# Twelve-colour PVC paste dispensing machine

**Who and why**
- A leasing firm places machines with small workshops that make soft PVC labels, charms and wristbands. Filling open moulds by hand is slow and wastes colour.
- Machines change site every few months and meet new operators each time.

**What it must do**
- Dose twelve colours through Luer-lock needles, with a separate pressure setting for each colour.
- Let all twelve colours reach one common area of 316 x 300 mm.
- Fill a row of twelve cavities, 48 mm apart, in one stroke.
- Hold two moulds of 5 kg each, 10 to 60 mm thick, and warm them to 70 °C.
- Travel at 700 mm/s in the plane, and return each needle within 0.1 mm.
- Carry 1 L of each colour.

**Site**
- 220 V single phase, 16 A socket, 1,750 W rated load. Shop air at 0.5 MPa.
- At most 1,200 mm wide, 1,200 mm deep and 1,750 mm high when closed.
- At most 400 kg. Two people roll it over a flat floor; at work it stands level and firm.
- Plasticiser gets on everything near the needles.

**Safety and service**
- Electrical equipment to IEC 60204-1. An emergency stop also releases the paste pressure.
- One colour's dosing unit can be changed in 15 minutes with hand tools, without removing the others.

**Business**
- 120 machines a year.
- Works cost below 8,000 euros.
- We are a general machine builder with our own machining, sheet-metal, welding and coating shops. We buy castings, mouldings, extrusions, printed parts, motion parts, pneumatics and controls from regular suppliers.

---

## Two kinds of mould set the width

The brief asks for two opposite things. A row of twelve cavities at 48 mm needs needles spread over 11 × 48 = 528 mm. A common area for all colours wants them close together, because the shared width is the X travel less the row length.

| Question | Option | At the brief's limits | Result |
|---|---|---|---|
| Needle pitch | Fixed, 48 mm | 316 mm shared needs 844 mm of travel. With 190 mm of carriage, 30 mm of end room and 130 mm of side structure, the body is 1,194 mm wide | Over 1,200 mm once pendant and lamp are on |
| | Fixed, 30 mm | Shares enough | Cannot fill the 48 mm row in one stroke |
| | Set by hand, 30 to 48 mm | 650 mm of travel is enough | Chosen |
| Front-to-back motion | Bridge moves | 25 kg beam and 28 kg carriage, before the columns; the paste lines flex on one more axis | Loses |
| | Table moves | About 28 kg with moulds | Chosen |
| Paste store | On the carriage | Twelve filled pots add about 21 kg to 28 kg | Loses |
| | Canopy on the bridge | Weight stands still | Chosen |

The slots in the bridge are 870 mm long, so X travels 870 − 190 − 2 × 15 = 650 mm. Closed up, the row is 11 × 30 + 4 = 334 mm long (the 4 is a stop pin), and 650 − 334 = 316 mm is shared. Y travels 350 mm, which covers the 300 mm depth.

## One drive set for three axes

The cost aim decides this: one 400 W servo frame, motor mount, tail block, nut housing and bearing set serves X, Y and Z. Only screw length, lead, guides and the Z brake differ.

- **Lead.** At 3,000 rpm a 16 mm lead gives 800 mm/s. A 10 mm lead would need 4,200 rpm for 700 mm/s.
- **Whirl.** The X screw spans 763 mm between bearings. With a root of about 13.5 mm, the limit is 15.1 × 10⁷ × 13.5 / 763² = 3,500 rpm.
- **Force.** 1.27 N m × 2π / 0.016 m × 0.9 = 450 N. The loaded table needs 28 × 2.5 = 70 N; the carriage at 5 m/s² needs 140 N.
- **Z.** A 5 mm lead gives 250 mm/s and 1,440 N. The head weighs about 80 N, which is 0.07 N m at the motor; the brake holds 1.3 N m.

Angular-contact pairs fix each screw at the motor, and the tail bearing floats. X and Y run on 20 mm rails, Z on 15 mm. The rails and one pair of blocks on each axis lie against shoulders, so alignment doesn't depend on screw clearance.

The beam is a 100 x 180 x 6 mm box. Rail seats size it, not stress: the two rail bars span 149 mm of its 156 mm flat face.

## Twelve valves that close up

Each valve hangs on a bought slide cylinder with 15 mm stroke, so one colour can dip while the others stay up. Each slide is clamped to a T-slotted bar by two M4 screws in a nut 30 mm long. Pushed end to end against the middle pin, the nuts set the 30 mm pitch; outer pins end the travel at the spread setting. Valve bodies are 28 mm wide, so 2 mm stays between them.

Air pushes a 16 mm piston down and opens a poppet below its seat. A spring pushes the piston back up, which draws the drop in.

- Air at 0.5 MPa: 0.5 × 201 mm² = 100 N, against 45 N of spring when open.
- Paste on the poppet, which seals at 6 mm at most, less the 4 mm stem: 0.5 × (28.3 − 12.6) = 8 N, against 40 N of spring when shut.

Stem and nozzle are stainless. The seat is PTFE and all O-rings in the valve are FKM, because of the plasticiser: on the piston, NBR could swell in what creeps up the stem.

Z travels 80 mm. With the lift, the needle tips work from 5 to 100 mm above the plates. A 60 mm mould passes with 40 mm to spare.

## Hot plates on a cold table

Two 14 mm aluminium plates stand on 6 mm glass-epoxy spacers. Both faces of a plate lose about 0.24 m² × 10 W/m²K × 50 K = 120 W; each mat gives 200 W. One hole locates a plate, a slot aligns it, and two holes have 0.5 mm of play all round. Growth over their 288 mm diagonal is 288 × 23 × 10⁻⁶ × 50 = 0.33 mm.

A 10 mm air cylinder clamps each mould with about 30 N. It pushes at an angle, so at least 30 × sin 37° = 18 N points to the rear fence. At 2.5 m/s² a 5 kg mould pushes with 12.5 N.

## Making 120 a year

At this volume, sheet and tube need no tools of their own, while castings and mouldings would. That serves the cost aim too.

| Pieces | Material | Process and what it asks |
|---|---|---|
| Base frame, bridge | S235 tube and plate | Saw, laser, weld; seats are faced after welding |
| Cabinet, console, hood, canopy, covers | DC01, 1.5 to 3 mm | Laser, bend, powder coat; set nuts where the wall is too thin for threads |
| Canopy lid | 5052 | Laser, bend; light to lift |
| Saddles, mounts, head, mould plates | 6061-T6 | Mill; anodise the X saddle and the mould plates |
| Solenoid manifold | 6063-T6 | Extrusion with the gallery, then drilled |
| Valve bodies | 6061-T6 | Mill, anodise |
| Stems, cylinders, nozzles | 303 stainless | Turn |
| Pistons, guides | C360 brass | Turn |
| Tube combs, lead guide | PA12 | Nylon powder printing |

Bought: servos, screws, rails, slide cylinders, solenoids, regulators, gauges, pots, controls, feet and castors.

## Paste, air and wires

Twelve unbroken 6 mm paste tubes run from the canopy down beside the left fin, round the X chain and through a rolling loop beside the Z motor. Any one can be drawn out alone. The head box carries 24 solenoids, so only one air line crosses to the carriage. Heater, probe and earth leads have their own chain under the deck, apart from the clamp air.

On an emergency stop the drives brake from 800 mm/s in 0.8 / 2.5 = 0.32 s, valves shut and pots vent. Drive and heater power opens after 0.5 s.

## Building and servicing it

Weld and coat the frame. Fit the electrics, lower in the finished Y axis, add deck and table, then bolt on the bridge. Square X to Y and ream one dowel at each column foot. The left dowel lies below the beam, with 222 mm of headroom, so it needs a short drill. Hood, Z unit, valves, head box and canopy follow.

A hatch between the deck slots opens the Y axis. A valve comes off with two M3 screws and two push-in tubes.

## Check against the brief

- **Twelve colours, Luer lock, separate pressures:** met; twelve regulators and gauges.
- **Common area:** met, 316 x 300 mm with the row closed, but with nothing to spare sideways: slot nuts over 30 mm long would narrow it, so they must be milled to 30 mm with a tolerance of 0.1 mm to the minus side only, which isn't in the model yet. The centre fence takes a 22 mm strip of it until it is unscrewed, and the clamps as drawn reach about 12 mm into each side until they are reset. The outer 187 mm of each plate never gets all twelve.
- **Row at 48 mm:** met, but the pins locate only the outer two holders; the other ten need a gauge, still to be drawn. After each change of setting, needle offsets are taught again and up to 97 mm of tube slack is drawn back.
- **Moulds:** 2 × 5 kg and 10 to 60 mm met; 70 °C has the power, evenness to be tested.
- **Speed:** met, 800 mm/s. **Return within 0.1 mm:** to be tested.
- **Paste:** met; a pot holds π/4 × 105² × 121 mm = 1.05 L.
- **Supply:** current met, 11 A of 16 A. Rated load not shown: 3 × 400 + 2 × 200 + 150 = 1,750 W counts outputs and leaves nothing for losses in motors, drives and power supply. The mains input must be worked out before release, and the drives limited if it is over. Air at 0.5 MPa works valves and clamps, as summed above; whether it pushes the thickest paste fast enough through tube and needle is to be tested.
- **Size:** met without the guard and with the head parked in the middle; about 1,070 wide over pendant, cord and lamp, 1,085 deep, 1,562 high. The open lid reaches 1,950. At the ends of X travel the 660 mm valve bar stands out 325 + 330 − 500 = 155 mm beyond the cabinet, so at work the head sweeps 1,310 mm and the site must keep that width free. That is 110 mm over the limit, before any guard. The buyer must tell us before release: can every site give this room, and what the guard takes beyond it, at work?
- **Mass:** estimated at 340 kg without guard, wiring and paste, to be weighed; the limit leaves 60 kg for these. If one castor loses the floor, two on a diagonal can carry 400 / 2 = 200 kg each, above their 150 kg, so stronger castors are needed. **Rolling by two people:** to be tested. X and Y have no brake, so head and table must first get a transport lock. At work it stands on four levelling feet, with the castors 5 mm clear; how firmly, as the head reverses, is to be tested.
- **IEC 60204-1, stop and venting:** provided for, to be tested. The yellow reset cap must become blue, as the standard doesn't allow yellow for reset.
- **Plasticiser:** all O-rings in the valves are FKM; paint is to be tested. Materials for the paste tubes and the slide cylinders' seals have still to be chosen to resist it.
- **Valve change in 15 minutes:** to be tested.
- **Cost:** not costed; the parts must be priced against the 8,000 euros before release. The shared drive set and untooled sheet parts serve it.

Weak spots: guarding is missed. Head and table have no guard in the model, so each site needs a risk assessment, and no machine may go to a workshop until it has its own interlocked guard round the whole sweep of both. Round a 1,310 mm sweep it can't keep to 1,200 mm at work, so it must fold to the brief's size once the head is parked; it also adds mass and cost. Its panels, its fold and the way its door switches stop the drives have still to be worked out. Bare plates at 70 °C can burn a hand, so a hot-surface sign must be added. The X servo comes out only with its mount or after the hood. A runaway at full speed brings at least ½ × 28 × 0.8² = 9 J to an end ring, and the motor may still be pushing. Whether the ring takes both must be checked before release, and it must be inspected after each such hit.

design.py (build123d, millimetres) builds the pieces and their assembly, and ends with product, the parts list, where each made piece names the folder of its shop programs. Its other words: bodies: what moves as one, the first standing still; joins: how the copies of a body hold; joints: a tree, each at 0 in the pose drawn; holds_by: the pair that keeps a setting, or hand, or load; stops: copies that meet at the end of a range; couples: gears, screws, belts and cables; springs: their two ends; cables: drawn only; order: each copy with the way it comes from, and how far; show: about six seconds of the product at work; carries: the load of its use; yearly: how many are made in a year; spec: the ratings, loads, sizes and flows of such a product; drives: what moves each axis; tools: tool points with their payload; unit: two parts of one bought reducer or screw; tolerances: datums, sizes and fits that matter, by piece. Part 1 of 5:

FILE: design.py
import math
from functools import cache
from typing import NamedTuple

from build123d import *


UP, DOWN, LEFT, RIGHT, FRONT, BACK = (0, 0, 1), (0, 0, -1), (-1, 0, 0), (1, 0, 0), (0, -1, 0), (0, 1, 0)
CUT = Mode.SUBTRACT


def pair(half, middle=0):
    return (middle - half, middle + half)


def row(pitch, count, middle=0):
    return [middle + pitch * (i - (count - 1) / 2) for i in range(count)]


def grid(xs, ys, zs):
    xs, ys, zs = [v if isinstance(v, (list, tuple)) else [v] for v in (xs, ys, zs)]
    return [(x, y, z) for x in xs for y in ys for z in zs]


def circle(diameter, angles):
    return [(diameter / 2 * math.cos(math.radians(a)), diameter / 2 * math.sin(math.radians(a))) for a in angles]


def frame(origin, x_dir, z_dir):
    return Location(Plane(origin, x_dir=x_dir, z_dir=z_dir))


# ---------------------------------------------------------------- sizes

# Metric screws (ISO 261, ISO 273, ISO 4762, ISO 7380, ISO 10642, ISO 4032)
PITCH = {3: 0.5, 4: 0.7, 5: 0.8, 6: 1, 8: 1.25, 10: 1.5, 16: 2}
CLEAR = {3: 3.4, 4: 4.5, 5: 5.5, 6: 6.6, 8: 9, 10: 11}
COUNTERBORE = {3: 6, 4: 8, 5: 10, 6: 11}
CAP_HEAD = {3: 5.5, 4: 7, 5: 8.5, 6: 10, 8: 13, 10: 16}
HEX_KEY = {3: 2.5, 4: 3, 5: 4, 6: 5, 8: 6, 10: 8}
CLINCH = {3: (4.2, 6.3, 1.5), 4: (5.4, 7.9, 2), 6: (8.7, 11, 4)}  # self-clinching nuts: hole, body and height
RIVET_NUT = {4: (6, 9, 5), 5: (7, 10, 6), 6: (9, 12, 7.5)}  # blind rivet nuts: hole, length as set and length of thread
FINE = 1  # pitch of the fine threads on valves, lock nuts and panel fittings
LEAD_IN, DRILL_POINT = 0.5, 118
FIT = 0.06  # play of a piece in its groove; it is pushed against the left flank and then screwed down

# Cabinet
COLOURS = 12
WIDTH, DEPTH, SKIRT_Z, DECK_Z, CORNER_R = 1000, 800, 105, 710, 20
SKIN, SHEET = 1.5, 2
SHEET_BREAK = 0.25  # chamfer on the cut edges of the sheets that a hand meets
SIDE, END = WIDTH / 2, DEPTH / 2
INSIDE_X, INSIDE_Y = SIDE - SKIN, END - SKIN
DECK_SLOT_X, DECK_SLOT_Y, DECK_SLOT_W = 120, (-380, 280), 14
RIB, RIB_L, RIB_Y, RIB_OFFSET = 20, 730, -20, 12  # an angle under the outer edge of each slot
HATCH_W, HATCH_SEAM, LEDGE = 2 * DECK_SLOT_X - DECK_SLOT_W, 0.5, (210, 28)  # the deck between the slots comes out
HATCH_SCREW_X, HATCH_SCREW_IN, LEDGE_LAP = pair(60), 10, 8
HATCH_SPOTS = grid(HATCH_SCREW_X, (DECK_SLOT_Y[0] + HATCH_SCREW_IN, DECK_SLOT_Y[1] - HATCH_SCREW_IN), 0)
AIR_RECESS, AIR_RECESS_Y, AIR_RECESS_Z = (284, 280, 110), 22, 340
POWER_RECESS, POWER_RECESS_Y, POWER_RECESS_Z = (150, 88, 42), 312, 238
AIR_LINE_AT, GROMMET_D, GLAND_HOLE = (100, 20), 22, 16.5
DRAWER_W, DRAWER_H, DRAWER_Z, DRAWER_GAP = 618, 125, 268, 2
PULL_W, PULL_H = 294, 33
DRAWER_TRAY, DRAWER_TRAY_Z, DRAWER_TRAVEL = (580, 300, 70), 212, 200
SLIDE_T, SLIDE_Y, SLIDE_Z, SLIDE_HOLES = 12.7, -246, 250, (-64, 96)
HOOK_Y, HOOK_Z, HOOK_L = -280, 690, 22
LAMP_Y, LAMP_TURN, LAMP_TILT = -363, -45, 37
LAMP_STEM, LAMP_STEM_L, LAMP_HOLE = 12, 17, 13
LAMP_NECK = [(0, 4), (0, 65), (10, 140), (38, 240), (48, 325), (20, 385), (-50, 408), (-113, 385)]

# Console
CONSOLE_ROOT_Y, CONSOLE_KNEE_Y, CONSOLE_FRONT_Y, CONSOLE_ROOT_Z, CONSOLE_R = -378, -438, -600, 525, 75
TOP_SLOPE, UNDER_SLOPE, FASCIA_RIM = 9, 17, 4
CONSOLE_L = round((CONSOLE_KNEE_Y - CONSOLE_FRONT_Y) / math.cos(math.radians(TOP_SLOPE)))
KEY_D, BUTTON_D, METER_CUTOUT = 12, 22, 45  # IEC 60947-5-1 and IEC 61554 panel holes
KEY_PITCH, GUARD_H = 35, 16
KEY_SPOTS = grid(row(KEY_PITCH, COLOURS, -30), -90, SKIN)
PURGE_KEY_X, PURGE_KEY_Y = -367, (-55, -128)
PURGE_KEY_SPOTS = [spot for y in PURGE_KEY_Y for spot in grid(row(KEY_PITCH, COLOURS // 2, PURGE_KEY_X), y, SKIN)]
BUTTON_SPOTS = [(328, -55, SKIN), (412, -55, SKIN), (243, -125, SKIN), (328, -125, SKIN)]
STOP_SPOT, METER_SPOT = (412, -120, SKIN), (268, -46, SKIN)
FASCIA_SPOTS = grid((-480, -170, 170, 480), -12, SKIN) + grid((-440, -170, 170, 440), -151, SKIN)

# Welded base frame
TUBE, TUBE_WALL = 50, 3
BASE_Z, TOP_Z, BEARER_Z = 120, DECK_Z - SHEET, 548
RAIL_X, RAIL_Y = INSIDE_X - TUBE / 2, INSIDE_Y - TUBE / 2
CROSS_L = 2 * (INSIDE_X - TUBE)
POST_Y = (-353.5, 200)
PAN_Z = BASE_Z + TUBE + SHEET
PAD_T = 12
FOOT_X, FOOT_Y, FOOT_D, CASTOR_X, CASTOR_Y = 425, 338, 110, 308, 350
FOOT_PLATE, FOOT_PLATE_AT = (224, 94), (381, 350)
CASTOR_HOLES = grid(pair(28), pair(30), -3)
DECK_SCREW_X, PANEL_SCREW_X = (-340, 0, 340), (-400, -130, 130, 400)
CROSS_RAIL_Y = (CONSOLE_KNEE_Y + TUBE / 2, RAIL_Y)
CORD_SPOT, TABLE_CORD_SPOT = (-400, -270), (-330, -125)
FAN, FAN_HOLES, FAN_X, FAN_Z = 120, 105, -230, 430
FRAME_EARTH_Z, FASCIA_EARTH_SPOT, PANEL_EARTH_X, DECK_EARTH_Y, HOOD_EARTH_SPOT = 200, (150, -50, 0), 330, 250, (-300, 0, 248)
EARTH_D, STUD_FLANGE_T, EARTH_WASHER_T, LUG_T, LUG_L, LUG_BARREL = 6, 0.8, 0.7, 0.8, 20, 4.6

# Electrical backplate: x, height over the floor pan, width, height, depth
BACKPLATE_W, BACKPLATE_Y, BACKPLATE_H = 680, 102, BEARER_Z - TUBE / 2 - PAN_Z
BACKPLATE_SCREW_X = pair(300)
DRIVE_X, DRIVE_Z, DRIVE_CASE = (-160, -290, -225), 235, (50, 150, 130)
UNITS = {"Motion controller": (20, 250, 200, 110, 40), "Power supply": (240, 240, 100, 150, 32), "Mains filter": (-300, 75, 50, 60, 35),
         "Air distributor": (-245, 75, 30, 70, 30), "Dump solenoid": (-195, 75, 22, 70, 30), "Clamp solenoid": (295, 75, 22, 70, 30)}
DIN_L, DIN_X, DIN_Z = 420, 30, 78  # EN 60715 top-hat rail, 35 x 7.5
MODULES = {"Leakage breaker": (-140, 36, 85, 70), "Contactor": (-85, 45, 80, 85), "Safety relay": (-40, 23, 100, 110),
           "Heater relay": (0, 23, 90, 100), "Terminal row": (120, 140, 60, 45)}
RELAY_X = (0, 30)  # one heater relay for each plate

# Drive set of all three axes: y runs along the screw towards the motor, z away from the base
SCREW_D, SCREW_H, SADDLE_H, SADDLE_T = 16, 35, 70, 12
MOUNT_W, MOUNT_H, MOUNT_L, MOUNT_FLOOR, MOUNT_WINDOW = 70, 66, 80, 15, (24, 68)
MOUNT_SPOTS = grid(pair(24), (34, 58), MOUNT_FLOOR)
SERVO, SERVO_PILOT, SERVO_SHAFT, SERVO_FLANGE_T = 60, 50, 14, 7  # 60 mm servo flange
SERVO_HOLES = circle(70, range(45, 360, 90))
FIXED_BORE, FIXED_D, FIXED_SEAT = 12, 28, (2, 18)  # two 7001 bearings, back to back
TAIL_BORE, TAIL_D, TAIL_BEARING_W = 10, 26, 8  # 6000 bearing
CAP_D, CAP_T, CAP_GAP, CAP_BORE = 54, 6, 0.3, 21
CAP_HOLES = circle(42, range(45, 360, 90))
TAIL_H, TAIL_L = 55, 20
TAIL_SPOTS = grid(pair(22), -TAIL_L / 2, SCREW_H)
NUT_D, NUT_L, NUT_FLANGE_T, HOUSING_W, HOUSING_DROP = 28, 40, 10, 56, 20  # DIN 69051 ball nut
NUT_HOLES = circle(38, (0, 45, 135, 180, 225, 315))
HOUSING_HOLES = grid(pair(19), pair(11), 0)
BUFFER_L, OVERRUN, NUT_REST = 10, 5, 42
SEAT_H, GROOVE = 4, 2  # motor mount and tail block stand in a groove, cut in one set-up with the rail seats
SEAT_W, MOUNT_PAD_Y, TAIL_PAD_Y = 80, pair(MOUNT_L), (-TAIL_L, 40)
HOME_GAP, HOME_SEAT = 2.5, 8  # the gap senses the steel flange of the nut, but not its aluminium housing
SWITCH_REACH, SWITCH_TRIP = 15, 1  # from a switch's screw to the middle of its sensing face, and how far past the travel it trips
HOME_Y = SWITCH_REACH + SWITCH_TRIP - NUT_REST - NUT_L / 2  # of the home switch, from the motor mount
LIMIT_Y = SWITCH_REACH - SWITCH_TRIP + OVERRUN + BUFFER_L  # of the limit switch, from the tail block
SERVO_RATED, SERVO_PEAK, SERVO_RPM, SCREW_EFFICIENCY = 1.27, 3.8, 3000, 0.9


class Guide(NamedTuple):
    """A profile rail and its block (ISO 12090-1)."""
    width: float
    height: float
    screw: int
    web: float  # what is left under the head of a rail screw
    total: float
    block_w: float
    block_l: float
    holes: tuple


GUIDE_20 = Guide(20, 17.5, 5, 9, 30, 44, 77.5, (32, 36))
GUIDE_15 = Guide(15, 15, 4, 9.7, 28, 34, 61.4, (26, 26))
RAIL_PITCH, SHOULDER_W, SHOULDER_H = 60, 5, 3  # rails and blocks are pushed against a shoulder and then screwed down
Z_BAR_W = 20


class Stage(NamedTuple):
    """One linear axis. Its base lies on the face that carries it, under the bearing end of the motor mount."""
    name: str
    base: Location
    range: tuple
    sense: int  # 1 if the axis counts up towards the motor
    lead: int
    guide: Guide
    gauge: float
    rail_l: float
    rail_y: float
    block_gap: float
    nut_offset: float

    @property
    def nut_y(self):
        return -NUT_REST - max(self.sense * end for end in self.range)

    @property
    def tail_y(self):
        return -(NUT_REST + self.range[1] - self.range[0] + NUT_L / 2 + NUT_FLANGE_T + OVERRUN + BUFFER_L)

    @property
    def tail(self):
        return self.base * Pos(0, self.tail_y, 0)

    @property
    def line(self):
        return self.base * frame((0, 0, SCREW_H), LEFT, BACK)

    @property
    def saddle(self):
        return self.base * Pos(0, self.nut_y - self.nut_offset, SADDLE_H)

    @property
    def rail_holes(self):
        return row(RAIL_PITCH, int(self.rail_l // RAIL_PITCH) + 1)

    @property
    def rails(self):
        return [self.base * Pos(x, self.rail_y, SADDLE_H - self.guide.total) for x in pair(self.gauge / 2)]

    @property
    def block_spots(self):
        return grid(pair(self.gauge / 2), pair(self.block_gap / 2), 0)

    def block_holes(self, z):
        across, along = self.guide.holes
        return [spot for x, y, _ in self.block_spots for spot in grid(pair(across / 2, x), pair(along / 2, y), z)]

    def housing_holes(self, z):
        return [(x, y + self.nut_offset, z) for x, y, _ in HOUSING_HOLES]


# Bed and table
BED_Z, BED_T, BED_W, BED_Y, Y_MOUNT_Y = 600, 15, 300, (-378, 240), 125
BED_SPOTS = grid(pair(125), POST_Y, 0)
BED_PAD_W, BED_SEAT_W, BED_SEAT = 30, 34, 1  # two seats are milled under the bed
BED_PAD_T = BED_Z - BED_T + BED_SEAT - BEARER_Z - TUBE / 2
TABLE_Y, TABLE_Z = -160, 770
PLATE_W, PLATE_D, PLATE_T, PLATE_X = 344, 350, 14, 173
PLATE_THREADS = grid(pair(20), -20, 0) + grid((*pair(20), *pair(140)), (-60, -110, -155), 0)  # M6, for the clamps
PLATE_HOLES, PLATE_EARTH_SPOT = grid(pair(120), pair(80), 0), (0, 162, -PLATE_T)
SPACER_D, SPACER_T, TABLE_BASE = 20, 6, (680, 200, 10)
MAT, MAT_T, MAT_RIM, MAT_NOTCH = 300, 1.5, 3, SPACER_D + 4  # each heater runs up to a rim at the seam of the plates
MAT_SHIFT = (PLATE_W - MAT) / 2 - MAT_RIM
PLATE_PIN_D, PLATE_PIN_L, PLATE_PLAY = 6, 12, 1  # ISO 7379 shoulder screws
WAVE_WASHER, WAVE_GAP, PLATE_SINK_D = (6.4, 12, 0.5), 0.6, 13  # DIN 137
PLATE_HOLE_D, PLATE_SINK = PLATE_PIN_D + 0.02, PLATE_T + SPACER_T - PLATE_PIN_L + WAVE_GAP
TABLE_BASE_TOP = -PLATE_T - SPACER_T
Y_SADDLE, RISER_T, RISER_L, RISER_HOLES = (270, 180), 10, 160, (-65, 0, 65)
RISER_H = TABLE_Z + TABLE_BASE_TOP - TABLE_BASE[2] - (BED_Z + SADDLE_H + SADDLE_T)
FENCE_T, REAR_FENCE_W, REAR_FENCE_X = 6, 15, 120
CENTRE_FENCE, CENTRE_FENCE_AT, CENTRE_FENCE_HOLES = (22, 250), (-33, 34), pair(106)
CLAMP_L, CLAMP_W, CLAMP_H, CLAMP_LUG, CLAMP_SLOT, CLAMP_STROKE = 100, 20, 16, 8, 56, 10
CLAMP_NOSE, CLAMP_SEAT, CLAMP_WASHER = 8, 11.5, (6.4, 12, 1.6)
CLAMP_SPOTS = [(-193, -20, 37), (193, -60, 112)]  # x, y, heading
CLAMP_LOOP_GAP = 15  # between the left clamp's loop of tube and the bridge, with the table on its rear buffer
Y_CHAIN_X, Y_CHAIN, Y_CHAIN_INSIDE, Y_CHAIN_LOOP = -330, (20, 13), (15, 10), 110  # carries the air tube of the clamps alone
HEATER_CHAIN, HEATER_CHAIN_INSIDE, HEATER_CHAIN_X, HEATER_CHAIN_LOOP = (48, 23), (38, 17), -200, -180  # under the deck
HEATER_CHAIN_HOLES, TRAY_W, TRAY_H = grid(0, pair(12), 0), 58, 18
ARM, ARM_AT, ARM_SPOTS = (118, 36), (-171, 34), grid(-DECK_SLOT_X, pair(10, 34), -SHEET)  # takes that chain along
PROBE_LEADS, HEATER_LEADS, EARTH_LEADS = (2, (106, 110)), (5, (122, 129)), (3, (156, 161))  # diameter, and y where each plate's rises
LEAD_GUIDE_Y, LEAD_GUIDE_Z, LEAD_GUIDE_FOOT = (82, 166), (-42, -18), (36, 5)
LEAD_GUIDE_HOLES = grid(pair(12), 91, -LEAD_GUIDE_FOOT[1])

# Bridge: y from its front face, z from the deck
BRIDGE_Y, HOOD_D, HOOD_H, ARCH_W, ARCH_H = 100, 300, 460, 720, 222
FIN_T, FIN_PLATE, FIN_KNEE, FIN_TOP, FIN_RADII = 30, 3, 716, 833, (40, 25)
FIN_TAB = 30
BETWEEN_FINS = WIDTH - 2 * FIN_T
FIN_COVER, FIN_COVER_AT, FIN_COVER_HOLES = (46, 214), (97, 569), [(10, z) for z in pair(88)]
X_AXIS_H, WINDOW, BEAM_COVER = 337, (870, 206), (940, 150)
HOOD_SCREW_X, HOOD_SCREW_Z, COVER_SCREW_Z = 445, 96, 60
HOOD_SPOTS = grid(pair(HOOD_SCREW_X), 0, pair(HOOD_SCREW_Z, X_AXIS_H))
BEAM_COVER_SPOTS = grid(pair(HOOD_SCREW_X), -SHEET, pair(COVER_SCREW_Z, X_AXIS_H))
LINER_SPOTS = grid(pair(ARCH_W / 2 + 15), 0, (24, 194))
TOP_SPOTS = grid((-370, 0, 370), 0, HOOD_H - 11)
CHEEK_SPOT = (170, 47)
REAR_COVER_W, REAR_COVER_D, REAR_COVER_Z = 990, 85, 262
REAR_LAP_SPOTS = grid((-400, 0, 400), HOOD_D - 14, HOOD_H + SKIN)
REAR_FLANGE_SPOTS = grid((-400, 0, 400), HOOD_D + SKIN, REAR_COVER_Z - 14)
BEAM, BEAM_WALL, BEAM_Y, X_MOUNT_X = (100, 180), 6, 90, -299
UPRIGHT, UPRIGHT_WALL, UPRIGHT_Y = (100, 150), 5, 193
HOOD_GAP = 1  # between the welded hood and what it is lowered over
COLUMN_PLATE, COLUMN_FOOT_T = (134, 206), 15
COLUMN_HOLES = grid(pair(49), pair(90), 0)
COLUMN_DOWEL, DOWEL_D, DOWEL_L = (-58, 40), 8, 24
UPRIGHT_Z = PAD_T - SHEET + COLUMN_FOOT_T
HOOD_BAR, HOOD_BAR_L, HOOD_SPACER_T = 12, 112, 3  # the clinch nuts of the hood pass in front of the bars
X_CHAIN, X_CHAIN_INSIDE, X_CHAIN_X, X_CHAIN_Y, X_CHAIN_R, X_CHAIN_LOOP = (73, 35), (57, 25), -20, 148, 70, 198
CHAIN_GUIDE_X, CHAIN_GUIDE_Y, CHAIN_GUIDE_H = -55, 95, 27

# Canopy: y from its front face, z from its underside
CANOPY_GAP = 2  # to each fin; slotted shims fill it at the screws
CANOPY_W, CANOPY_D, CANOPY_H, CANOPY_Y, CANOPY_Z = BETWEEN_FINS - 2 * CANOPY_GAP, 468, 160, -70, 1388
DIAL_X, GAUGE_Z, REGULATOR_Z = row(73.5, COLOURS), 128, 61
GAUGE_D, REGULATOR_D = 40, 30
CANOPY_HOLES = [(285, 64), (410, 64), (445, 120)]
CANOPY_SLOT = (365, 80, 44, 24)  # y, z, width and height of the way for the air line
POT_D, POT_H, POT_KEY, RACK_H = 110, 130, 10, 52
POT_LID_T, FILLER_D, SAFETY_X, POT_PORT = 6, 36, 42, (44, POT_H + 10)
POT_SPOTS = [(x, (180, 320)[i % 2], SHEET) for i, x in enumerate(row(70, COLOURS))]
LID_Y, LID_GRIP, LID_SWING = 96, 22, 100  # hinge line, finger room behind the canopy, and angle
HINGE_X, HINGE_W, HINGE_LEAF, HINGE_T, HINGE_R = pair(280), 50, 28, 3, 6
HINGE_HOLE_X, HINGE_HOLE_Y = pair(17), 19

# Carriage: origin on the face of the Z base, level with the X screw
HEAD_X, Z_BASE_Y, Z_MOUNT_Z = -20, 80, 83
X_SADDLE, WING_H, WING_Z, WING_X = (192, 190), 16, 88, (-83, -43, 43, 83)
WING_DOWEL_D, WING_DOWEL_L = 5, 28
Z_BASE_W, Z_BASE_T, Z_BASE_Z, Z_TONGUE_W = 306, 12, (-119, -17, 317), 184
BRACKET_T, BRACKET_D, BRACKET_H = 12, 96, 186
BRACKET_X = (Z_BASE_W - BRACKET_T) / 2
BRACKET_REAR_Z, BRACKET_FRONT_Z = (5, 60, 130), (88, 123)
Z_COVER_D, Z_COVER_Z, Z_COVER_BEVEL, Z_COVER_SCREW_Z = 86.5, (172, 323), (24, 30), (194, 293)
BOX_W, BOX_D, BOX_H, BOX_Z, BOX_RETURN = 600, 58, 115, 71, 12
MANIFOLD, MANIFOLD_R, GALLERY_D, GALLERY_AT = (574, 34, 32), 2.5, 9, (23, 18)
PORT_X, PORT_Z, SOLENOID_Y, FEED_Y, INLET_X = row(24, 2 * COLOURS), 10, 13.5, 21, 120
BOX_LID_X, BOX_LID_Z, MANIFOLD_SCREW_X = (-264, -96, 96, 264), 23, (-240, 0, 240)
BOARD, BOARD_R, BOARD_T, BOARD_X, BOARD_Z, STANDOFF_L = (240, 42), 2, 1.6, 164, 89, 8
BOARD_HOLES = grid((-115, 0, 115), pair(16), 0)
SOCKET_X, BOARD_INLET_X = row(16.5, COLOURS, 13), -111
Z_SLIDE, HEAD_PLATE_T, HEAD_PLATE_DROP = (180, 136), 10, 57
HEAD_STEP_Y, HEAD_TOP_T = -16, 14
HEAD_PLATE_HOLES = grid(pair(55), (-2, 56), 0)
VALVE_BAR, VALVE_X, BAR_SCREW_X = (660, 20, 24), row(48, COLOURS), row(48, 4)
CLOSED_PITCH = 30  # of the valves, closed up for twelve colours in one mould
T_NECK, T_HEAD = (5, 4.5), (10, 4)  # widths and depths of a DIN 650 T-slot, size 5
SLOT_NUT, STOP_PIN_D, STOP_PIN_L = (CLOSED_PITCH, 9.5, 3.5), 4, 18
STOP_PIN_SPOTS = grid(row(VALVE_X[-1] + (SLOT_NUT[0] + STOP_PIN_D) / 2, 3), 0, 0)
CLOSED_X = [x + math.copysign(STOP_PIN_D / 2, x) for x in row(CLOSED_PITCH, COLOURS)]
HOLDER_TRAVEL = VALVE_X[-1] - CLOSED_X[-1]
AIR_TUBE, PASTE_TUBE, PASTE_PITCH, PASTE_BEND = 4, 6, 7, 22  # the paste tubes run six abreast in two layers
PASTE_SAG = {4: 9, 7: 20, 11: 9, 12: 9}  # these hang lower behind their valves, to follow the holder or to pass under others
COMB_W, COMB_T, COMB_FOOT, COMB_REACH = 18, 10, (36, 8), 43
COMB_HOLES = grid(pair(13.5), COMB_FOOT[1], 0)
PASTE_DROP_X, PASTE_LANE = -435, 140.3  # where the tubes leave the canopy, and their middle in the X chain
PASTE_LOOP_X, PASTE_LOOP_Z = (-120, -52), (230, 260)  # legs of the loop that rolls with Z; its comb and its centre
Z_WINDOW, Z_WINDOW_AT = (70, 68), (-73, 185)  # way from the drag chain
SIGNAL_Z, SIGNAL_DIP = (176, 168), 7  # the cables of the driver boards cross over that chain's lower run, and dip under the Z cover

# Lifts and valves: z of a valve counts from the underside of its block
LIFT_W, LIFT_D, LIFT_Z, LIFT_TABLE_T, LIFT_STROKE, LIFT_BORE = 26, 20, (-34, 26), 8, 15, 10
LIFT_SPOTS, LIFT_STOP_X = grid(pair(8.5), -8, 0), 9
VALVE_W, VALVE_H, VALVE_Z, VALVE_STROKE = 28, 34, -62, 1.5
VALVE_HOLES = grid(pair(10), -VALVE_W / 2, 22.5)
STEM_D, POPPET_D, SEAT_D, SEAT_Z, PASTE_Z = 4, 6.5, 5, (7.5, 10), 13.5
STEM_PLAY, POPPET_SLOT, PIN_HOLE = 0.06, (1, 0.8), 1.5
GLAND_D, GLAND_Z, GUIDE_D, GUIDE_Z = 6.5, 18, 11, (20, 26, 28, 29.5)  # spigot, flange and pilot of the guide
PISTON_D, PISTON_Z, PISTON_GROOVE, PISTON_SEAL = 16, (43, 49), 13.3, 13  # the O-ring is squeezed 10 %
CYLINDER_D, CYLINDER_TAP, CYLINDER_TOP = 20, 6.3, 56
CYLINDER_FLATS, CYLINDER_FLATS_H = 18, 4.5
NOZZLE_D, NOZZLE_THREAD, NOZZLE_TIP_D, NOZZLE_Z, NEEDLE_Z = 16, 14, 10, (-12, -6), -35
NOZZLE_BORE, NOZZLE_FLATS, NOZZLE_FLATS_Z = (7.5, -2), 14, -2
NOZZLE_SEAL, NOZZLE_GLAND, NOZZLE_TAP = 9, 1.2, 6.6
LUER_D, LUER_Z, LUER_COLLAR_Z, LUER_MOUTH_Z = 4, (-23, -15.5), -20.9, -18  # ISO 80369-7 Luer lock
LUER_ROOT, LUER_CREST, LUER_LUG = 8, 7, (7.8, 2.7, 0.8)
SPRING_WIRE, SPRING_D, SPRING_COILS, SPRING_FREE = 1.3, 14, 4, 25  # 40 N shut and 45 N open, against 8 N from the paste
SPRING_L = PISTON_Z[0] - GUIDE_Z[-1]

# ---------------------------------------------------------------- places

CONSOLE = Pos(0, CONSOLE_KNEE_Y, DECK_Z) * Rot(TOP_SLOPE, 0, 0)
CONSOLE_UNDER = Pos(0, CONSOLE_ROOT_Y, CONSOLE_ROOT_Z) * Rot(-UNDER_SLOPE, 0, 0)
AIR_PANEL = frame((-INSIDE_X + AIR_RECESS[2], AIR_RECESS_Y, AIR_RECESS_Z), FRONT, LEFT)
POWER_PANEL = frame((-INSIDE_X + POWER_RECESS[2], POWER_RECESS_Y, POWER_RECESS_Z), FRONT, LEFT)
BACKPLATE = Pos(0, BACKPLATE_Y, PAN_Z)
HOOK = frame((-SIDE, HOOK_Y, HOOK_Z), FRONT, LEFT)
LAMP = Pos(RAIL_X, LAMP_Y, DECK_Z) * Rot(0, 0, LAMP_TURN)
TABLE = Pos(0, TABLE_Y, TABLE_Z)
BRIDGE = Pos(0, BRIDGE_Y, DECK_Z)
BEAM_FACE = BRIDGE * Pos(0, BEAM_Y, X_AXIS_H)
CANOPY = Pos(0, CANOPY_Y, CANOPY_Z)
CARRIAGE = Pos(HEAD_X, Z_BASE_Y, DECK_Z + X_AXIS_H)
HEAD_BOX = CARRIAGE * Pos(0, -BRACKET_D, BOX_Z)
MANIFOLD_AT = HEAD_BOX * Pos(0, SKIN - BOX_D, SHEET)

Y_ON_BED, X_ON_BEAM, Z_ON_BASE = Pos(0, Y_MOUNT_Y, 0), frame((X_MOUNT_X, 0, 0), UP, FRONT), frame((0, SEAT_H + GROOVE, Z_MOUNT_Z), RIGHT, FRONT)
Y_STAGE = Stage("Y", Pos(0, 0, BED_Z) * Y_ON_BED, (-85, 265), 1, 16, GUIDE_20, 170, 580, -195, 100, -22)
X_STAGE = Stage("X", BEAM_FACE * X_ON_BEAM, (-305, 345), -1, 16, GUIDE_20, 124, 870, X_MOUNT_X, 100, -68)
Z_STAGE = Stage("Z", CARRIAGE * Z_ON_BASE, (-45, 35), 1, 5, GUIDE_15, 120, 220, -90, 68, 8)
STAGES = (Y_STAGE, X_STAGE, Z_STAGE)

HEAD_PLATE = Z_STAGE.saddle * Pos(0, 0, SADDLE_T)
BAR_DROP = Z_SLIDE[1] / 2 + HEAD_PLATE_DROP - VALVE_BAR[2] / 2
BAR = Pos((HEAD_PLATE * Pos(0, -BAR_DROP, HEAD_PLATE_T)).position)
LIFTS = [BAR * Pos(x, -VALVE_BAR[1], 0) for x in VALVE_X]
VALVE_ON_LIFT = Pos(0, -LIFT_D - LIFT_TABLE_T - VALVE_W / 2, VALVE_Z)
VALVES = [lift * VALVE_ON_LIFT for lift in LIFTS]
COMBS = [BAR * Pos(PASTE_LOOP_X[0], 0, 0), CARRIAGE * frame((PASTE_LOOP_X[1], 0, PASTE_LOOP_Z[0]), LEFT, UP),
         CANOPY * frame((PASTE_DROP_X, CANOPY_D - SHEET, 92), LEFT, UP)]
LID = CANOPY * Pos(0, LID_Y, CANOPY_H + SHEET)
HINGES = [LID * Pos(x, 0, HINGE_R) for x in HINGE_X]
LEDGES = [frame((0, y, TOP_Z), way, UP) for y, way in zip(DECK_SLOT_Y, (RIGHT, LEFT))]
BOARDS = [HEAD_BOX * frame((side * BOARD_X, -STANDOFF_L, BOARD_Z), (side, 0, 0), FRONT) for side in (-1, 1)]
CLAMPS = [TABLE * Pos(x, y, 0) * Rot(0, 0, heading) for x, y, heading in CLAMP_SPOTS]
PLATES = [TABLE * Pos(x, 0, 0) for x in pair(PLATE_X)]
MATS = [TABLE * Pos(x, 0, -PLATE_T) for x in pair(PLATE_X - MAT_SHIFT)]
CORNERS = [(sx, sy) for sx in (-1, 1) for sy in (-1, 1)]
FEET = [Pos(sx * FOOT_X, sy * FOOT_Y, 0) for sx, sy in CORNERS]
CASTORS = [frame((sx * CASTOR_X, sy * CASTOR_Y, BASE_Z - PAD_T), (-sx, 0, 0), UP) for sx, sy in CORNERS]
COLUMNS = [frame((s * (INSIDE_X - HOOD_GAP - COLUMN_PLATE[0] / 2), BRIDGE_Y + UPRIGHT_Y, TOP_Z + PAD_T), (s, 0, 0), UP) for s in (-1, 1)]
SLIDES = [frame((s * DRAWER_TRAY[0] / 2, SLIDE_Y, SLIDE_Z), (s, 0, 0), (0, 0, s)) for s in (-1, 1)]
BRACKETS = [CARRIAGE * Pos(x, 0, 0) for x in pair(BRACKET_X)]
GAUGES = [CANOPY * frame((x, 0, GAUGE_Z), RIGHT, FRONT) for x in DIAL_X]
REGULATORS = [CANOPY * frame((x, 0, REGULATOR_Z), RIGHT, FRONT) for x in DIAL_X]
BOX_PORTS = [MANIFOLD_AT * frame((x, 0, PORT_Z), RIGHT, FRONT) for x in PORT_X]
SOLENOIDS = [MANIFOLD_AT * Pos(x, SOLENOID_Y, MANIFOLD[2]) for x in PORT_X]
LIFT_PORTS = [lift * Pos(0, -LIFT_D / 2, LIFT_Z[1]) * Rot(0, 0, -105) for lift in LIFTS]
AIR_PORTS = [valve * Pos(0, 0, CYLINDER_TOP) for valve in VALVES]
PASTE_PORTS = [valve * frame((0, VALVE_W / 2, PASTE_Z), RIGHT, BACK) for valve in VALVES]
CLAMP_CYLINDERS = [clamp * frame((CLAMP_L / 2 - CLAMP_LUG, CLAMP_W - 1, CLAMP_H / 2), BACK, RIGHT) for clamp in CLAMPS]
X_CHAIN_ENDS = [Pos(X_CHAIN_X, X_CHAIN_Y, DECK_Z + HOOD_H), Pos(HEAD_X + 20, X_CHAIN_Y, DECK_Z + HOOD_H + 2 * X_CHAIN_R)]
CHAIN_SHELF_Z = HOOD_H + 2 * X_CHAIN_R - X_AXIS_H
Y_CHAIN_ENDS = [Pos(Y_CHAIN_X, -70, DECK_Z), TABLE * Pos(Y_CHAIN_X, TABLE_BASE[1] / 2 - 10, TABLE_BASE_TOP - TABLE_BASE[2])]
HEATER_CHAIN_ENDS = [frame((HEATER_CHAIN_X, -30, BEARER_Z + TUBE / 2 + SKIN), FRONT, UP), Y_STAGE.saddle * frame((HEATER_CHAIN_X, ARM_AT[1], 0), FRONT, UP)]
LEAD_GUIDE = TABLE * Pos(-DECK_SLOT_X, 0, TABLE_BASE_TOP - TABLE_BASE[2])
CHAIN_HOLES = grid(0, pair(22), 0)
CHAIN_BRACKET_SPOTS = grid(pair(30, 20), Z_BASE_T + SHEET, CHAIN_SHELF_Z - 22)
FRL_HOLES, INLET_AT, INLET_CUTOUT, HOSE_AT = grid(pair(75), 60, SHEET), (20, 18), (50, 32), (20, -24)
INLET_HOLES = grid(pair(32, INLET_AT[0]), INLET_AT[1], SHEET)


# ---------------------------------------------------------------- features


def block(xs, ys, zs, mode=Mode.ADD):
    """A box between two values on each axis."""
    with Locations((min(xs), min(ys), min(zs))):
        Box(max(xs) - min(xs), max(ys) - min(ys), max(zs) - min(zs), align=Align.MIN, mode=mode)


def rods(d, spots, way, length, mode=Mode.ADD):
    with Locations(*[Plane(spot, z_dir=way) for spot in spots]):
        Cylinder(d / 2, length, align=(Align.CENTER, Align.CENTER, Align.MIN), mode=mode)


def holes(d, spots, way, depth):
    rods(d, spots, way, depth, CUT)


def countersinks(d, spots, way, hole):
    """Cones from d at the face down to the hole."""
    with Locations(*[Plane(spot, z_dir=way) for spot in spots]):
        Cone(d / 2, hole / 2, (d - hole) / 2, align=(Align.CENTER, Align.CENTER, Align.MIN), mode=CUT)


def seats(d, spots, way, depth):
    """Bores with a lead-in."""
    holes(d, spots, way, depth)
    countersinks(d + 2 * LEAD_IN, spots, way, d)


def tapped(size, spots, way, depth, pitch=None):
    """Blind threads, drilled three pitches deeper."""
    pitch = pitch or PITCH[size]
    holes(size, spots, way, depth)
    holes(size - pitch, spots, way, depth + 3 * pitch)


def counterbored(size, spots, way, depth, sink=None):
    holes(CLEAR[size], spots, way, depth)
    holes(COUNTERBORE[size], spots, way, sink or size + 0.5)


def countersunk(size, spots, way, depth):
    holes(CLEAR[size], spots, way, depth)
    countersinks(2.24 * size, spots, way, CLEAR[size])


def for_clinch_nuts(size, spots, way, depth=SHEET):
    holes(CLINCH[size][0], spots, way, depth)


def for_rivet_nuts(size, spots, way):
    seats(RIVET_NUT[size][0], spots, way, TUBE_WALL)


def raise_from(plane, sketch, span, mode=Mode.ADD):
    """Extrudes a sketch between two heights over a plane."""
    extrude(plane.offset(min(span)) * sketch, amount=max(span) - min(span), dir=plane.z_dir, mode=mode)


def pad(plane, size, radius, span, at=((0, 0),), mode=Mode.ADD):
    """Rounded rectangles, extruded."""
    with BuildSketch() as outline:
        with Locations(*[spot[:2] for spot in at]):
            RectangleRounded(size[0], size[1], radius)
    raise_from(plane, outline.sketch, span, mode)


def slots(plane, length, width, span, at, angle=0):
    with BuildSketch() as outline:
        with Locations(*[spot[:2] for spot in at]):
            SlotOverall(length, width, rotation=angle)
    raise_from(plane, outline.sketch, span, CUT)


def prism(plane, corners, span, mode=Mode.ADD):
    """An extruded polygon; a corner's third value is its radius."""
    with BuildSketch() as outline:
        Polygon(*[corner[:2] for corner in corners], align=None)
        for corner in corners:
            if len(corner) > 2:
                fillet(outline.vertices().sort_by_distance((*corner[:2], 0))[0], corner[2])
    raise_from(plane, outline.sketch, span, mode)


def hexagon(across_flats, span, mode=Mode.ADD):
    with BuildSketch() as outline:
        RegularPolygon(across_flats / 2, 6, major_radius=False)
    raise_from(Plane.XY, outline.sketch, span, mode)


def turned(profile, plane=Plane.XY, mode=Mode.ADD):
    """A closed profile of (diameter, z), revolved about the plane's normal."""
    with BuildSketch(Plane(plane.origin, x_dir=plane.x_dir, z_dir=-plane.y_dir)) as half:
        Polygon(*[(d / 2, z) for d, z in profile], align=None)
    revolve(half.sketch, Axis(plane.origin, plane.z_dir), mode=mode)


def fold(plane, corners, thick, span, radii=None):
    """Bent sheet. The corners run along one face with the metal on their left; bends have an inner radius of one thickness."""
    points = [Vector(*corner) for corner in corners]
    lefts = [Vector(-(b - a).Y, (b - a).X).normalized() for a, b in zip(points, points[1:])]
    near, far = [corners[0]], [tuple(points[0] + lefts[0] * thick)[:2]]
    for point, before, after, radius in zip(points[1:], lefts, lefts[1:], radii or [thick] * len(points)):
        outside = before.cross(after).Z > 0
        inner = point + (before + after) * (thick / (1 + before.dot(after)))
        near.append((point.X, point.Y, radius + thick * outside))
        far.append((inner.X, inner.Y, radius + thick * (not outside)))
    prism(plane, [*near, corners[-1], tuple(points[-1] + lefts[-1] * thick)[:2], *far[::-1]], span)


def tray(size, thick):
    """An open box on z = 0 with four flanges, relieved at the corners."""
    x, y, depth = size[0] / 2, size[1] / 2, size[2]
    bend, gap = 2 * thick, thick + 0.3
    fold(Plane.YZ, [(-y, depth), (-y, 0), (y, 0), (y, depth)], thick, pair(x - bend))
    fold(Plane.XZ, [(-x, depth), (-x, 0), (x, 0), (x, depth)], thick, pair(y - bend))
    for side in (-1, 1):
        block(pair(x - gap), (side * y, side * (y - thick)), (bend + thick, depth))
        block((side * x, side * (x - thick)), pair(y - gap), (bend + thick, depth))


def break_edges(sheet, thick):
    """Chamfers outline and openings of a sheet on both sides. Round holes stay square, to seat clinch nuts and fittings."""
    cut, skin = [], set()
    for face in sheet.faces():
        if 2 * face.area / sum(edge.length for edge in face.edges()) < 1.1 * thick:
            cut += face.edges()
        else:
            skin.update(face.edges())
    chamfer([edge for edge in cut if edge in skin and not edge.is_closed], SHEET_BREAK)


def tube(plane, span, size=(TUBE, TUBE), wall=TUBE_WALL):
    pad(plane, size, 2 * wall, span)
    pad(plane, (size[0] - 2 * wall, size[1] - 2 * wall), wall, span, mode=CUT)


def mount_threads(y, top, depth):
    holes(6, [(u, v + y, top) for u, v, _ in MOUNT_SPOTS], DOWN, depth)
    holes(3, [(0, HOME_Y + y, top)], DOWN, depth)


def tail_threads(y, top, depth):
    holes(6, [(u, v + y, top) for u, v, _ in TAIL_SPOTS], DOWN, depth)
    holes(3, [(0, LIMIT_Y + y, top)], DOWN, depth)


def drive_threads(stage, depth, top=0):
    """Tapped holes through a base for motor mount, tail block and both switches."""
    mount_threads(0, top, depth)
    tail_threads(stage.tail_y, top, depth)


def saddle_shoulder(stage):
    face = (stage.guide.block_w - stage.gauge) / 2
    return face, face + SHOULDER_W


def saddle_plate(stage, size):
    """Its shoulder lies against two blocks. The nut housing is tightened last, with the nut run up to the fixed bearing."""
    pad(Plane.XY, size, 3, (0, SADDLE_T))
    block(saddle_shoulder(stage), pair(size[1] / 2), (-SHOULDER_H, 0))
    counterbored(stage.guide.screw, stage.block_holes(SADDLE_T), DOWN, SADDLE_T)
    counterbored(6, stage.housing_holes(SADDLE_T), DOWN, SADDLE_T)


def comb_spots(comb, host):
    """Where the screws of a tube comb enter the piece that carries it."""
    return [tuple((host.inverse() * comb * Pos(x, 0, z)).position) for x, _, z in COMB_HOLES]


def on_screw_line(points, y, height=SCREW_H):
    return [(x, y, height + z) for x, z in points]


# ---------------------------------------------------------------- base frame


def make_bottom_side_rail():
    with BuildPart() as rail:
        tube(Plane.ZX, (POST_Y[0] - TUBE / 2, INSIDE_Y))
    return rail.part


def make_top_side_rail():
    with BuildPart() as rail:
        tube(Plane.ZX, (CONSOLE_KNEE_Y, INSIDE_Y))
        for_rivet_nuts(6, [(-TUBE / 2, HOOK_Y, HOOK_Z - TOP_Z + TUBE / 2)], RIGHT)
        holes(LAMP_HOLE, [(0, LAMP_Y, TUBE / 2)], DOWN, TUBE_WALL)
    return rail.part


def make_bottom_cross_rail():
    with BuildPart() as rail:
        tube(Plane.YZ, pair(CROSS_L / 2))
        for_rivet_nuts(5, grid(PANEL_SCREW_X, TUBE / 2, 0), FRONT)
    return rail.part


def make_top_cross_rail():
    with BuildPart() as rail:
        tube(Plane.YZ, pair(CROSS_L / 2))
        for_rivet_nuts(4, grid(DECK_SCREW_X, 0, TUBE / 2), DOWN)
        for_rivet_nuts(5, grid(PANEL_SCREW_X, TUBE / 2, 0), FRONT)
    return rail.part


def make_bearer():
    with BuildPart() as bearer:
        tube(Plane.YZ, pair(CROSS_L / 2))
        for_rivet_nuts(5, grid(BACKPLATE_SCREW_X, 0, -TUBE / 2), UP)
    return bearer.part


def make_post():
    with BuildPart() as post:
        tube(Plane.XY, (0, TOP_Z - BASE_Z - 2 * TUBE))
    return post.part


def make_foot_plate():
    x, y = FOOT_PLATE_AT
    with BuildPart() as plate:
        pad(Plane.XY, FOOT_PLATE, 10, pair(PAD_T / 2))
        holes(16, [(FOOT_X - x, FOOT_Y - y, PAD_T / 2)], DOWN, PAD_T)
        holes(8, [(CASTOR_X - x + u, CASTOR_Y - y + v, PAD_T / 2) for u, v, _ in CASTOR_HOLES], DOWN, PAD_T)
    return plate.part


def make_bed_pad():
    with BuildPart() as bar:
        block(pair(BED_W / 2), pair(BED_PAD_W / 2), (0, BED_PAD_T))
        holes(10, grid(pair(BED_SPOTS[-1][0]), 0, BED_PAD_T), DOWN, BED_PAD_T)
    return bar.part


def column_plate(top, thick, hole):
    """What the pad on the frame and the foot of the bridge share: outline, cable window, screws and dowel."""
    pad(Plane.XY, COLUMN_PLATE, 5, (top - thick, top))
    pad(Plane.XY, (40, 100), 10, (top - thick, top), at=[(-5, 0)], mode=CUT)
    holes(hole, [(x, y, top) for x, y, _ in COLUMN_HOLES], DOWN, thick)
    seats(DOWEL_D, [(*COLUMN_DOWEL, top)], DOWN, thick)


def make_column_pad():
    with BuildPart() as plate:
        column_plate(0, PAD_T, 10)
    return plate.part


def make_floor_pan():
    with BuildPart() as pan:
        pad(Plane.XY, (2 * INSIDE_X, 2 * INSIDE_Y), 3, (-SHEET, 0))
        for side in (-1, 1):
            across = (side * (CROSS_L / 2 - 5), side * SIDE)
            block(across, (-END, POST_Y[0] + TUBE / 2 + 5), (-SHEET, 0), CUT)
            block(across, pair(TUBE / 2 + 5, POST_Y[1]), (-SHEET, 0), CUT)
        holes(GLAND_HOLE, [(*CORD_SPOT, 0)], DOWN, SHEET)
        for_clinch_nuts(4, grid(BACKPLATE_SCREW_X, BACKPLATE_Y + 18, 0), DOWN)
    return pan.part


# ---------------------------------------------------------------- cabinet


def make_cabinet_skin():
    with BuildPart() as skin:
        fold(Plane.XY, [(-SIDE, END), (-SIDE, -END), (SIDE, -END), (SIDE, END)], SKIN, (SKIRT_Z, TOP_Z), [CORNER_R - SKIN] * 2)
        block(pair(SIDE), (-END, CONSOLE_ROOT_Y), (CONSOLE_ROOT_Z + 6, TOP_Z), CUT)
        for side in (-1, 1):
            block((side * (SIDE - CORNER_R - 2), side * SIDE), (-END, CONSOLE_ROOT_Y), (CONSOLE_ROOT_Z - 1, TOP_Z), CUT)
        pad(Plane.XZ, (DRAWER_W + 2 * DRAWER_GAP, DRAWER_H + 2 * DRAWER_GAP), 2, (INSIDE_Y, END), at=[(0, DRAWER_Z)], mode=CUT)
        for size, at in ((AIR_RECESS, (AIR_RECESS_Y, AIR_RECESS_Z)), (POWER_RECESS, (POWER_RECESS_Y, POWER_RECESS_Z))):
            pad(Plane.YZ, (size[0] - 2 * SHEET, size[1] - 2 * SHEET), 2, (-SIDE, -INSIDE_X), at=[at], mode=CUT)
        holes(CLEAR[6], [(-SIDE, HOOK_Y, HOOK_Z)], RIGHT, SKIN)
        break_edges(skin, SKIN)
    return skin.part


def make_air_recess():
    with BuildPart() as recess:
        tray(AIR_RECESS, SHEET)
        for_clinch_nuts(4, FRL_HOLES, DOWN)
        holes(GROMMET_D, [(*AIR_LINE_AT, SHEET)], DOWN, SHEET)  # way for the air line
    return recess.part

def make_power_recess():
    with BuildPart() as recess:
        tray(POWER_RECESS, SHEET)
        pad(Plane.XY, INLET_CUTOUT, 2, (0, SHEET), at=[INLET_AT], mode=CUT)
        for_clinch_nuts(3, INLET_HOLES, DOWN)
        holes(GLAND_HOLE, [(*HOSE_AT, SHEET)], DOWN, SHEET)
    return recess.part


def make_deck():
    notch_x, notch_y = INSIDE_X - HOOD_GAP - COLUMN_PLATE[0] - 1.5, BRIDGE_Y + UPRIGHT_Y - COLUMN_PLATE[1] / 2 - 2
    with BuildPart() as deck:
        block(pair(SIDE), (CONSOLE_KNEE_Y + 0.5, END), (-SHEET, 0))
        for side in (-1, 1):
            block((side * notch_x, side * SIDE), (notch_y, END), (-SHEET, 0), CUT)
        front, rear = DECK_SLOT_Y
        pad(Plane.XY, (HATCH_W + 2 * DECK_SLOT_W, rear - front), 2, (-SHEET, 0), at=[(0, (front + rear) / 2)], mode=CUT)
        holes(CLEAR[4], grid(DECK_SCREW_X, CROSS_RAIL_Y, 0), DOWN, SHEET)
        holes(LAMP_HOLE, [(RAIL_X, LAMP_Y, 0)], DOWN, SHEET)
        holes(GROMMET_D, [(*TABLE_CORD_SPOT, 0)], DOWN, SHEET)
        for_clinch_nuts(4, [tuple(Y_CHAIN_ENDS[0].position)[:2] + (0,)], DOWN)
        break_edges(deck, SHEET)
    return deck.part


def make_deck_rib():
    with BuildPart() as rib:
        fold(Plane.XZ, [(RIB, 0), (0, 0), (0, -RIB)], SHEET, pair(RIB_L / 2))
    return rib.part


def make_deck_hatch():
    """Opens the Y axis: it lifts by its flanges' depth and draws out forward under the table."""
    x, (front, rear) = HATCH_W / 2, DECK_SLOT_Y
    with BuildPart() as hatch:
        fold(Plane.XZ, [(x, -RIB), (x, 0), (-x, 0), (-x, -RIB)], SHEET, (HATCH_SEAM - rear, -front - HATCH_SEAM))
        holes(CLEAR[4], HATCH_SPOTS, DOWN, SHEET)
        break_edges(hatch, SHEET)
    return hatch.part


def make_hatch_ledge():
    with BuildPart() as ledge:
        pad(Plane.XY, LEDGE, 2, (-SHEET, 0), at=[(0, LEDGE[1] / 2 - LEDGE_LAP)])
        for_clinch_nuts(4, grid(HATCH_SCREW_X, HATCH_SCREW_IN, 0), DOWN)
    return ledge.part


def make_rear_panel():
    with BuildPart() as panel:
        pad(Plane.XZ, (2 * INSIDE_X - 1, TOP_Z - SKIRT_Z - 1), 2, (-SKIN, 0), at=[(0, (TOP_Z + SKIRT_Z) / 2)])
        holes(CLEAR[5], grid(PANEL_SCREW_X, SKIN, (BASE_Z + TUBE / 2, TOP_Z - TUBE / 2)), FRONT, SKIN)
        holes(CLEAR[4], grid(pair(FAN_HOLES / 2, FAN_X), SKIN, pair(FAN_HOLES / 2, FAN_Z)), FRONT, SKIN)
        holes(EARTH_D, [(PANEL_EARTH_X, SKIN, FRAME_EARTH_Z)], FRONT, SKIN)
        slots(Plane.XZ, 90, 6, (-SKIN, 0), grid(FAN_X, row(11, 9, FAN_Z), 0) + grid(pair(55, -FAN_X), row(11, 9, 260), 0))
        break_edges(panel, SKIN)
    return panel.part


def make_backplate():
    reach = POST_Y[1] - BACKPLATE_Y
    with BuildPart() as plate:
        fold(Plane.YZ, [(reach + 15, BACKPLATE_H), (-SHEET, BACKPLATE_H), (-SHEET, 0), (32, 0)], SHEET, pair(BACKPLATE_W / 2))
        holes(CLEAR[4], grid(BACKPLATE_SCREW_X, 18, 0), UP, SHEET)
        holes(CLEAR[5], grid(BACKPLATE_SCREW_X, reach, BACKPLATE_H), DOWN, SHEET)
        for_clinch_nuts(4, unit_spots(0) + din_spots(0), FRONT)
    return plate.part


def unit_spots(y):
    cases = [(x, DRIVE_Z, DRIVE_CASE[1]) for x in DRIVE_X] + [(x, z, height) for x, z, _, height, _ in UNITS.values()]
    return [spot for x, z, height in cases for spot in grid(x, y, pair(height / 2 + 7, z))]


def din_spots(y):
    return grid(pair(DIN_L / 2 - 12, DIN_X), y, DIN_Z)


def make_console_band():
    """One strip round the console, cut to the slopes of its top and its underside."""
    reach = CONSOLE_FRONT_Y - CONSOLE_ROOT_Y
    knee = CONSOLE_KNEE_Y - CONSOLE_ROOT_Y
    top = TOP_Z - CONSOLE_ROOT_Z
    low_front = -reach * math.tan(math.radians(UNDER_SLOPE))
    top_front = top - (knee - reach) * math.tan(math.radians(TOP_SLOPE))
    with BuildPart() as band:
        fold(Plane.XY, [(-SIDE, 0), (-SIDE, reach), (SIDE, reach), (SIDE, 0)], SKIN, (0, top), [CONSOLE_R - SKIN] * 2)
        prism(Plane.YZ, [(0, 0), (0, top), (knee + 0.2, top), (reach, top_front - 0.05), (reach, low_front)], pair(SIDE), Mode.INTERSECT)
        break_edges(band, SKIN)
    return band.part


def make_console_top():
    """Its rear flange is welded to the cross rail, and it carries the fascia with the keys."""
    slope, x = math.radians(TOP_SLOPE), CROSS_L / 2 - 10
    with BuildPart() as top:
        prism(Plane.XY, [(SIDE, 0), (-SIDE, 0), (-SIDE, -CONSOLE_L, CONSOLE_R), (SIDE, -CONSOLE_L, CONSOLE_R)], (-SHEET, 0))
        block(pair(x + SHEET), (-7, 0), (-SHEET, 0), CUT)
        fold(Plane.YZ, [(-25 * math.sin(slope), -25 * math.cos(slope)), (0, 0), (-15, 0)], SHEET, pair(x))
        pad(Plane.XY, (676, 124), 10, (-SHEET, 0), at=[(97, -82)], mode=CUT)
        pad(Plane.XY, (198, 96), 10, (-SHEET, 0), at=[(PURGE_KEY_X, sum(PURGE_KEY_Y) / 2)], mode=CUT)
        for_clinch_nuts(4, [(x, y, 0) for x, y, _ in FASCIA_SPOTS], DOWN)
        break_edges(top, SHEET)
    return top.part


def make_console_bottom():
    length = round((CONSOLE_ROOT_Y - CONSOLE_FRONT_Y - SKIN) / math.cos(math.radians(UNDER_SLOPE)))
    with BuildPart() as bottom:
        prism(Plane.XY, [(INSIDE_X, -2), (-INSIDE_X, -2), (-INSIDE_X, 1 - length, CONSOLE_R), (INSIDE_X, 1 - length, CONSOLE_R)], (0, SKIN))
        break_edges(bottom, SKIN)
    return bottom.part


def make_fascia():
    x, y, radius = SIDE - FASCIA_RIM, FASCIA_RIM - CONSOLE_L, CONSOLE_R - FASCIA_RIM
    with BuildPart() as fascia:
        prism(Plane.XY, [(x, -FASCIA_RIM, 2), (-x, -FASCIA_RIM, 2), (-x, y, radius), (x, y, radius)], (0, SKIN))
        holes(CLEAR[4], FASCIA_SPOTS, DOWN, SKIN)
        holes(KEY_D + 0.2, KEY_SPOTS + PURGE_KEY_SPOTS, DOWN, SKIN)
        holes(BUTTON_D + 0.3, [*BUTTON_SPOTS, STOP_SPOT], DOWN, SKIN)
        pad(Plane.XY, (METER_CUTOUT, METER_CUTOUT), 0.5, (0, SKIN), at=[METER_SPOT], mode=CUT)
        break_edges(fascia, SKIN)
    return fascia.part


def make_drawer_front():
    with BuildPart() as front:
        pad(Plane.XZ, (DRAWER_W, DRAWER_H), 1, (-SKIN, 0))
        pad(Plane.XZ, (PULL_W, 2 * PULL_H), 2, (-SKIN, 0), at=[(0, DRAWER_H / 2)], mode=CUT)
        break_edges(front, SKIN)
    return front.part


def make_drawer_pull():
    with BuildPart() as pull:
        fold(Plane.XY, [(PULL_W / 2 + SKIN, 0), (PULL_W / 2 + SKIN, 22), (-PULL_W / 2 - SKIN, 22), (-PULL_W / 2 - SKIN, 0)], SKIN, (-PULL_H - 12, 0))
        break_edges(pull, SKIN)
    return pull.part


def make_drawer_tray():
    length, depth, _ = DRAWER_TRAY
    with BuildPart() as box:
        tray(DRAWER_TRAY, SKIN)
        holes(CLEAR[4], grid(-length / 2, [SLIDE_Y + y + INSIDE_Y - depth / 2 for y in SLIDE_HOLES], SLIDE_Z - DRAWER_TRAY_Z), RIGHT, length)
    return box.part


def make_slide_bracket():
    height = SLIDE_Z - PAN_Z
    with BuildPart() as bracket:
        fold(Plane.XZ, [(0, height + 20), (0, 0), (30, 0)], SHEET, pair(110))
        holes(CLEAR[4], grid(0, pair((SLIDE_HOLES[1] - SLIDE_HOLES[0]) / 2), height), RIGHT, SHEET)
    return bracket.part


# ---------------------------------------------------------------- drive set


def make_motor_mount():
    """Carries the fixed bearing at one end and the pilot of the servo at the other."""
    with BuildPart() as mount:
        block(pair(MOUNT_W / 2), (0, MOUNT_L), (SEAT_H, MOUNT_H))
        block(pair(MOUNT_W / 2), MOUNT_WINDOW, (MOUNT_FLOOR, MOUNT_H), CUT)
        seats(FIXED_D, [(0, 0, SCREW_H)], BACK, FIXED_SEAT[1])
        holes(FIXED_D - 4, [(0, 0, SCREW_H)], BACK, MOUNT_WINDOW[0])
        seats(SERVO_PILOT, [(0, MOUNT_L, SCREW_H)], FRONT, 4)
        holes(36, [(0, MOUNT_L, SCREW_H)], FRONT, MOUNT_L - MOUNT_WINDOW[1])
        holes(5, on_screw_line(SERVO_HOLES[:2], MOUNT_L), FRONT, MOUNT_L - MOUNT_WINDOW[1])
        tapped(5, on_screw_line(SERVO_HOLES[2:], MOUNT_L), FRONT, 11)
        tapped(4, on_screw_line(CAP_HOLES, 0), BACK, 11)
        holes(CLEAR[6], MOUNT_SPOTS, DOWN, MOUNT_FLOOR)
    return mount.part


def cap_profile():
    """The spigot presses the outer rings, so the flange stands clear of the mount."""
    back, spigot, nose = -CAP_GAP - CAP_T, FIXED_D - 0.1, FIXED_SEAT[0]
    return [(CAP_BORE, nose), (spigot - 1, nose), (spigot, nose - LEAD_IN), (spigot, -CAP_GAP), (CAP_D - 1, -CAP_GAP),
            (CAP_D, -CAP_GAP - LEAD_IN), (CAP_D, back), (CAP_BORE, back)]


def make_bearing_cap():
    with BuildPart() as cap:
        turned(cap_profile())
        holes(CLEAR[4], [(x, y, -CAP_GAP) for x, y in CAP_HOLES], DOWN, CAP_T)
    return cap.part


def make_tail_block():
    with BuildPart() as tail:
        block(pair(MOUNT_W / 2), (-TAIL_L, 0), (SEAT_H, TAIL_H))
        seats(TAIL_D, [(0, -TAIL_L, SCREW_H)], BACK, TAIL_BEARING_W + 2)  # the bearing floats in it
        holes(SCREW_D + 3, [(0, 0, SCREW_H)], FRONT, TAIL_L)
        counterbored(6, [(x, y, TAIL_H) for x, y, _ in TAIL_SPOTS], DOWN, TAIL_H, TAIL_H - SCREW_H)
    return tail.part


def drive_pad(span, threads):
    with BuildPart() as seat:
        block(pair(SEAT_W / 2), span, (0, SEAT_H + GROOVE))
        block(pair((MOUNT_W + FIT) / 2), span, (SEAT_H, SEAT_H + GROOVE), CUT)
        threads(0, SEAT_H, SEAT_H)
    return seat.part


def make_mount_pad():
    return drive_pad(MOUNT_PAD_Y, mount_threads)


def make_tail_pad():
    return drive_pad(TAIL_PAD_Y, tail_threads)


def make_nut_housing():
    top = SADDLE_H - SCREW_H
    with BuildPart() as housing:
        block(pair(HOUSING_W / 2), pair(NUT_L / 2), (-HOUSING_DROP, top))
        seats(NUT_D, [(0, -NUT_L / 2, 0)], BACK, NUT_L)
        tapped(5, on_screw_line(NUT_HOLES, -NUT_L / 2, 0), BACK, 12)
        tapped(6, [(x, y, top) for x, y, _ in HOUSING_HOLES], DOWN, 12)
    return housing.part


def steel_rail_bar(stage):
    height, x, span = SADDLE_H - stage.guide.total, stage.guide.width / 2, pair(stage.rail_l / 2)
    with BuildPart() as bar:
        block(pair(x), span, (-height, 0))
        block((-x - SHOULDER_W, -x), span, (-height, SHOULDER_H))
        tapped(5, grid(0, stage.rail_holes, 0), DOWN, 13)
    return bar.part


# ---------------------------------------------------------------- Y axis and table


def make_bed():
    with BuildPart() as bed:
        pad(Plane.XY, (BED_W, BED_Y[1] - BED_Y[0]), 10, (-BED_T, 0), at=[(0, sum(BED_Y) / 2)])
        pad(Plane.XY, (120, 295), 20, (-BED_T, 0), at=[(0, -117)], mode=CUT)
        pad(Plane.XY, (84, 470), 20, (-BED_T, 0), at=grid(pair(BED_W / 2), sum(POST_Y) / 2, 0), mode=CUT)
        for y in POST_Y:
            block(pair(BED_W / 2), pair(BED_SEAT_W / 2, y), (-BED_T, BED_SEAT - BED_T), CUT)
        holes(CLEAR[10], BED_SPOTS, DOWN, BED_T)
        with Locations(Y_ON_BED):
            drive_threads(Y_STAGE, BED_T)
    return bed.part


def make_y_rail_bar():
    return steel_rail_bar(Y_STAGE)
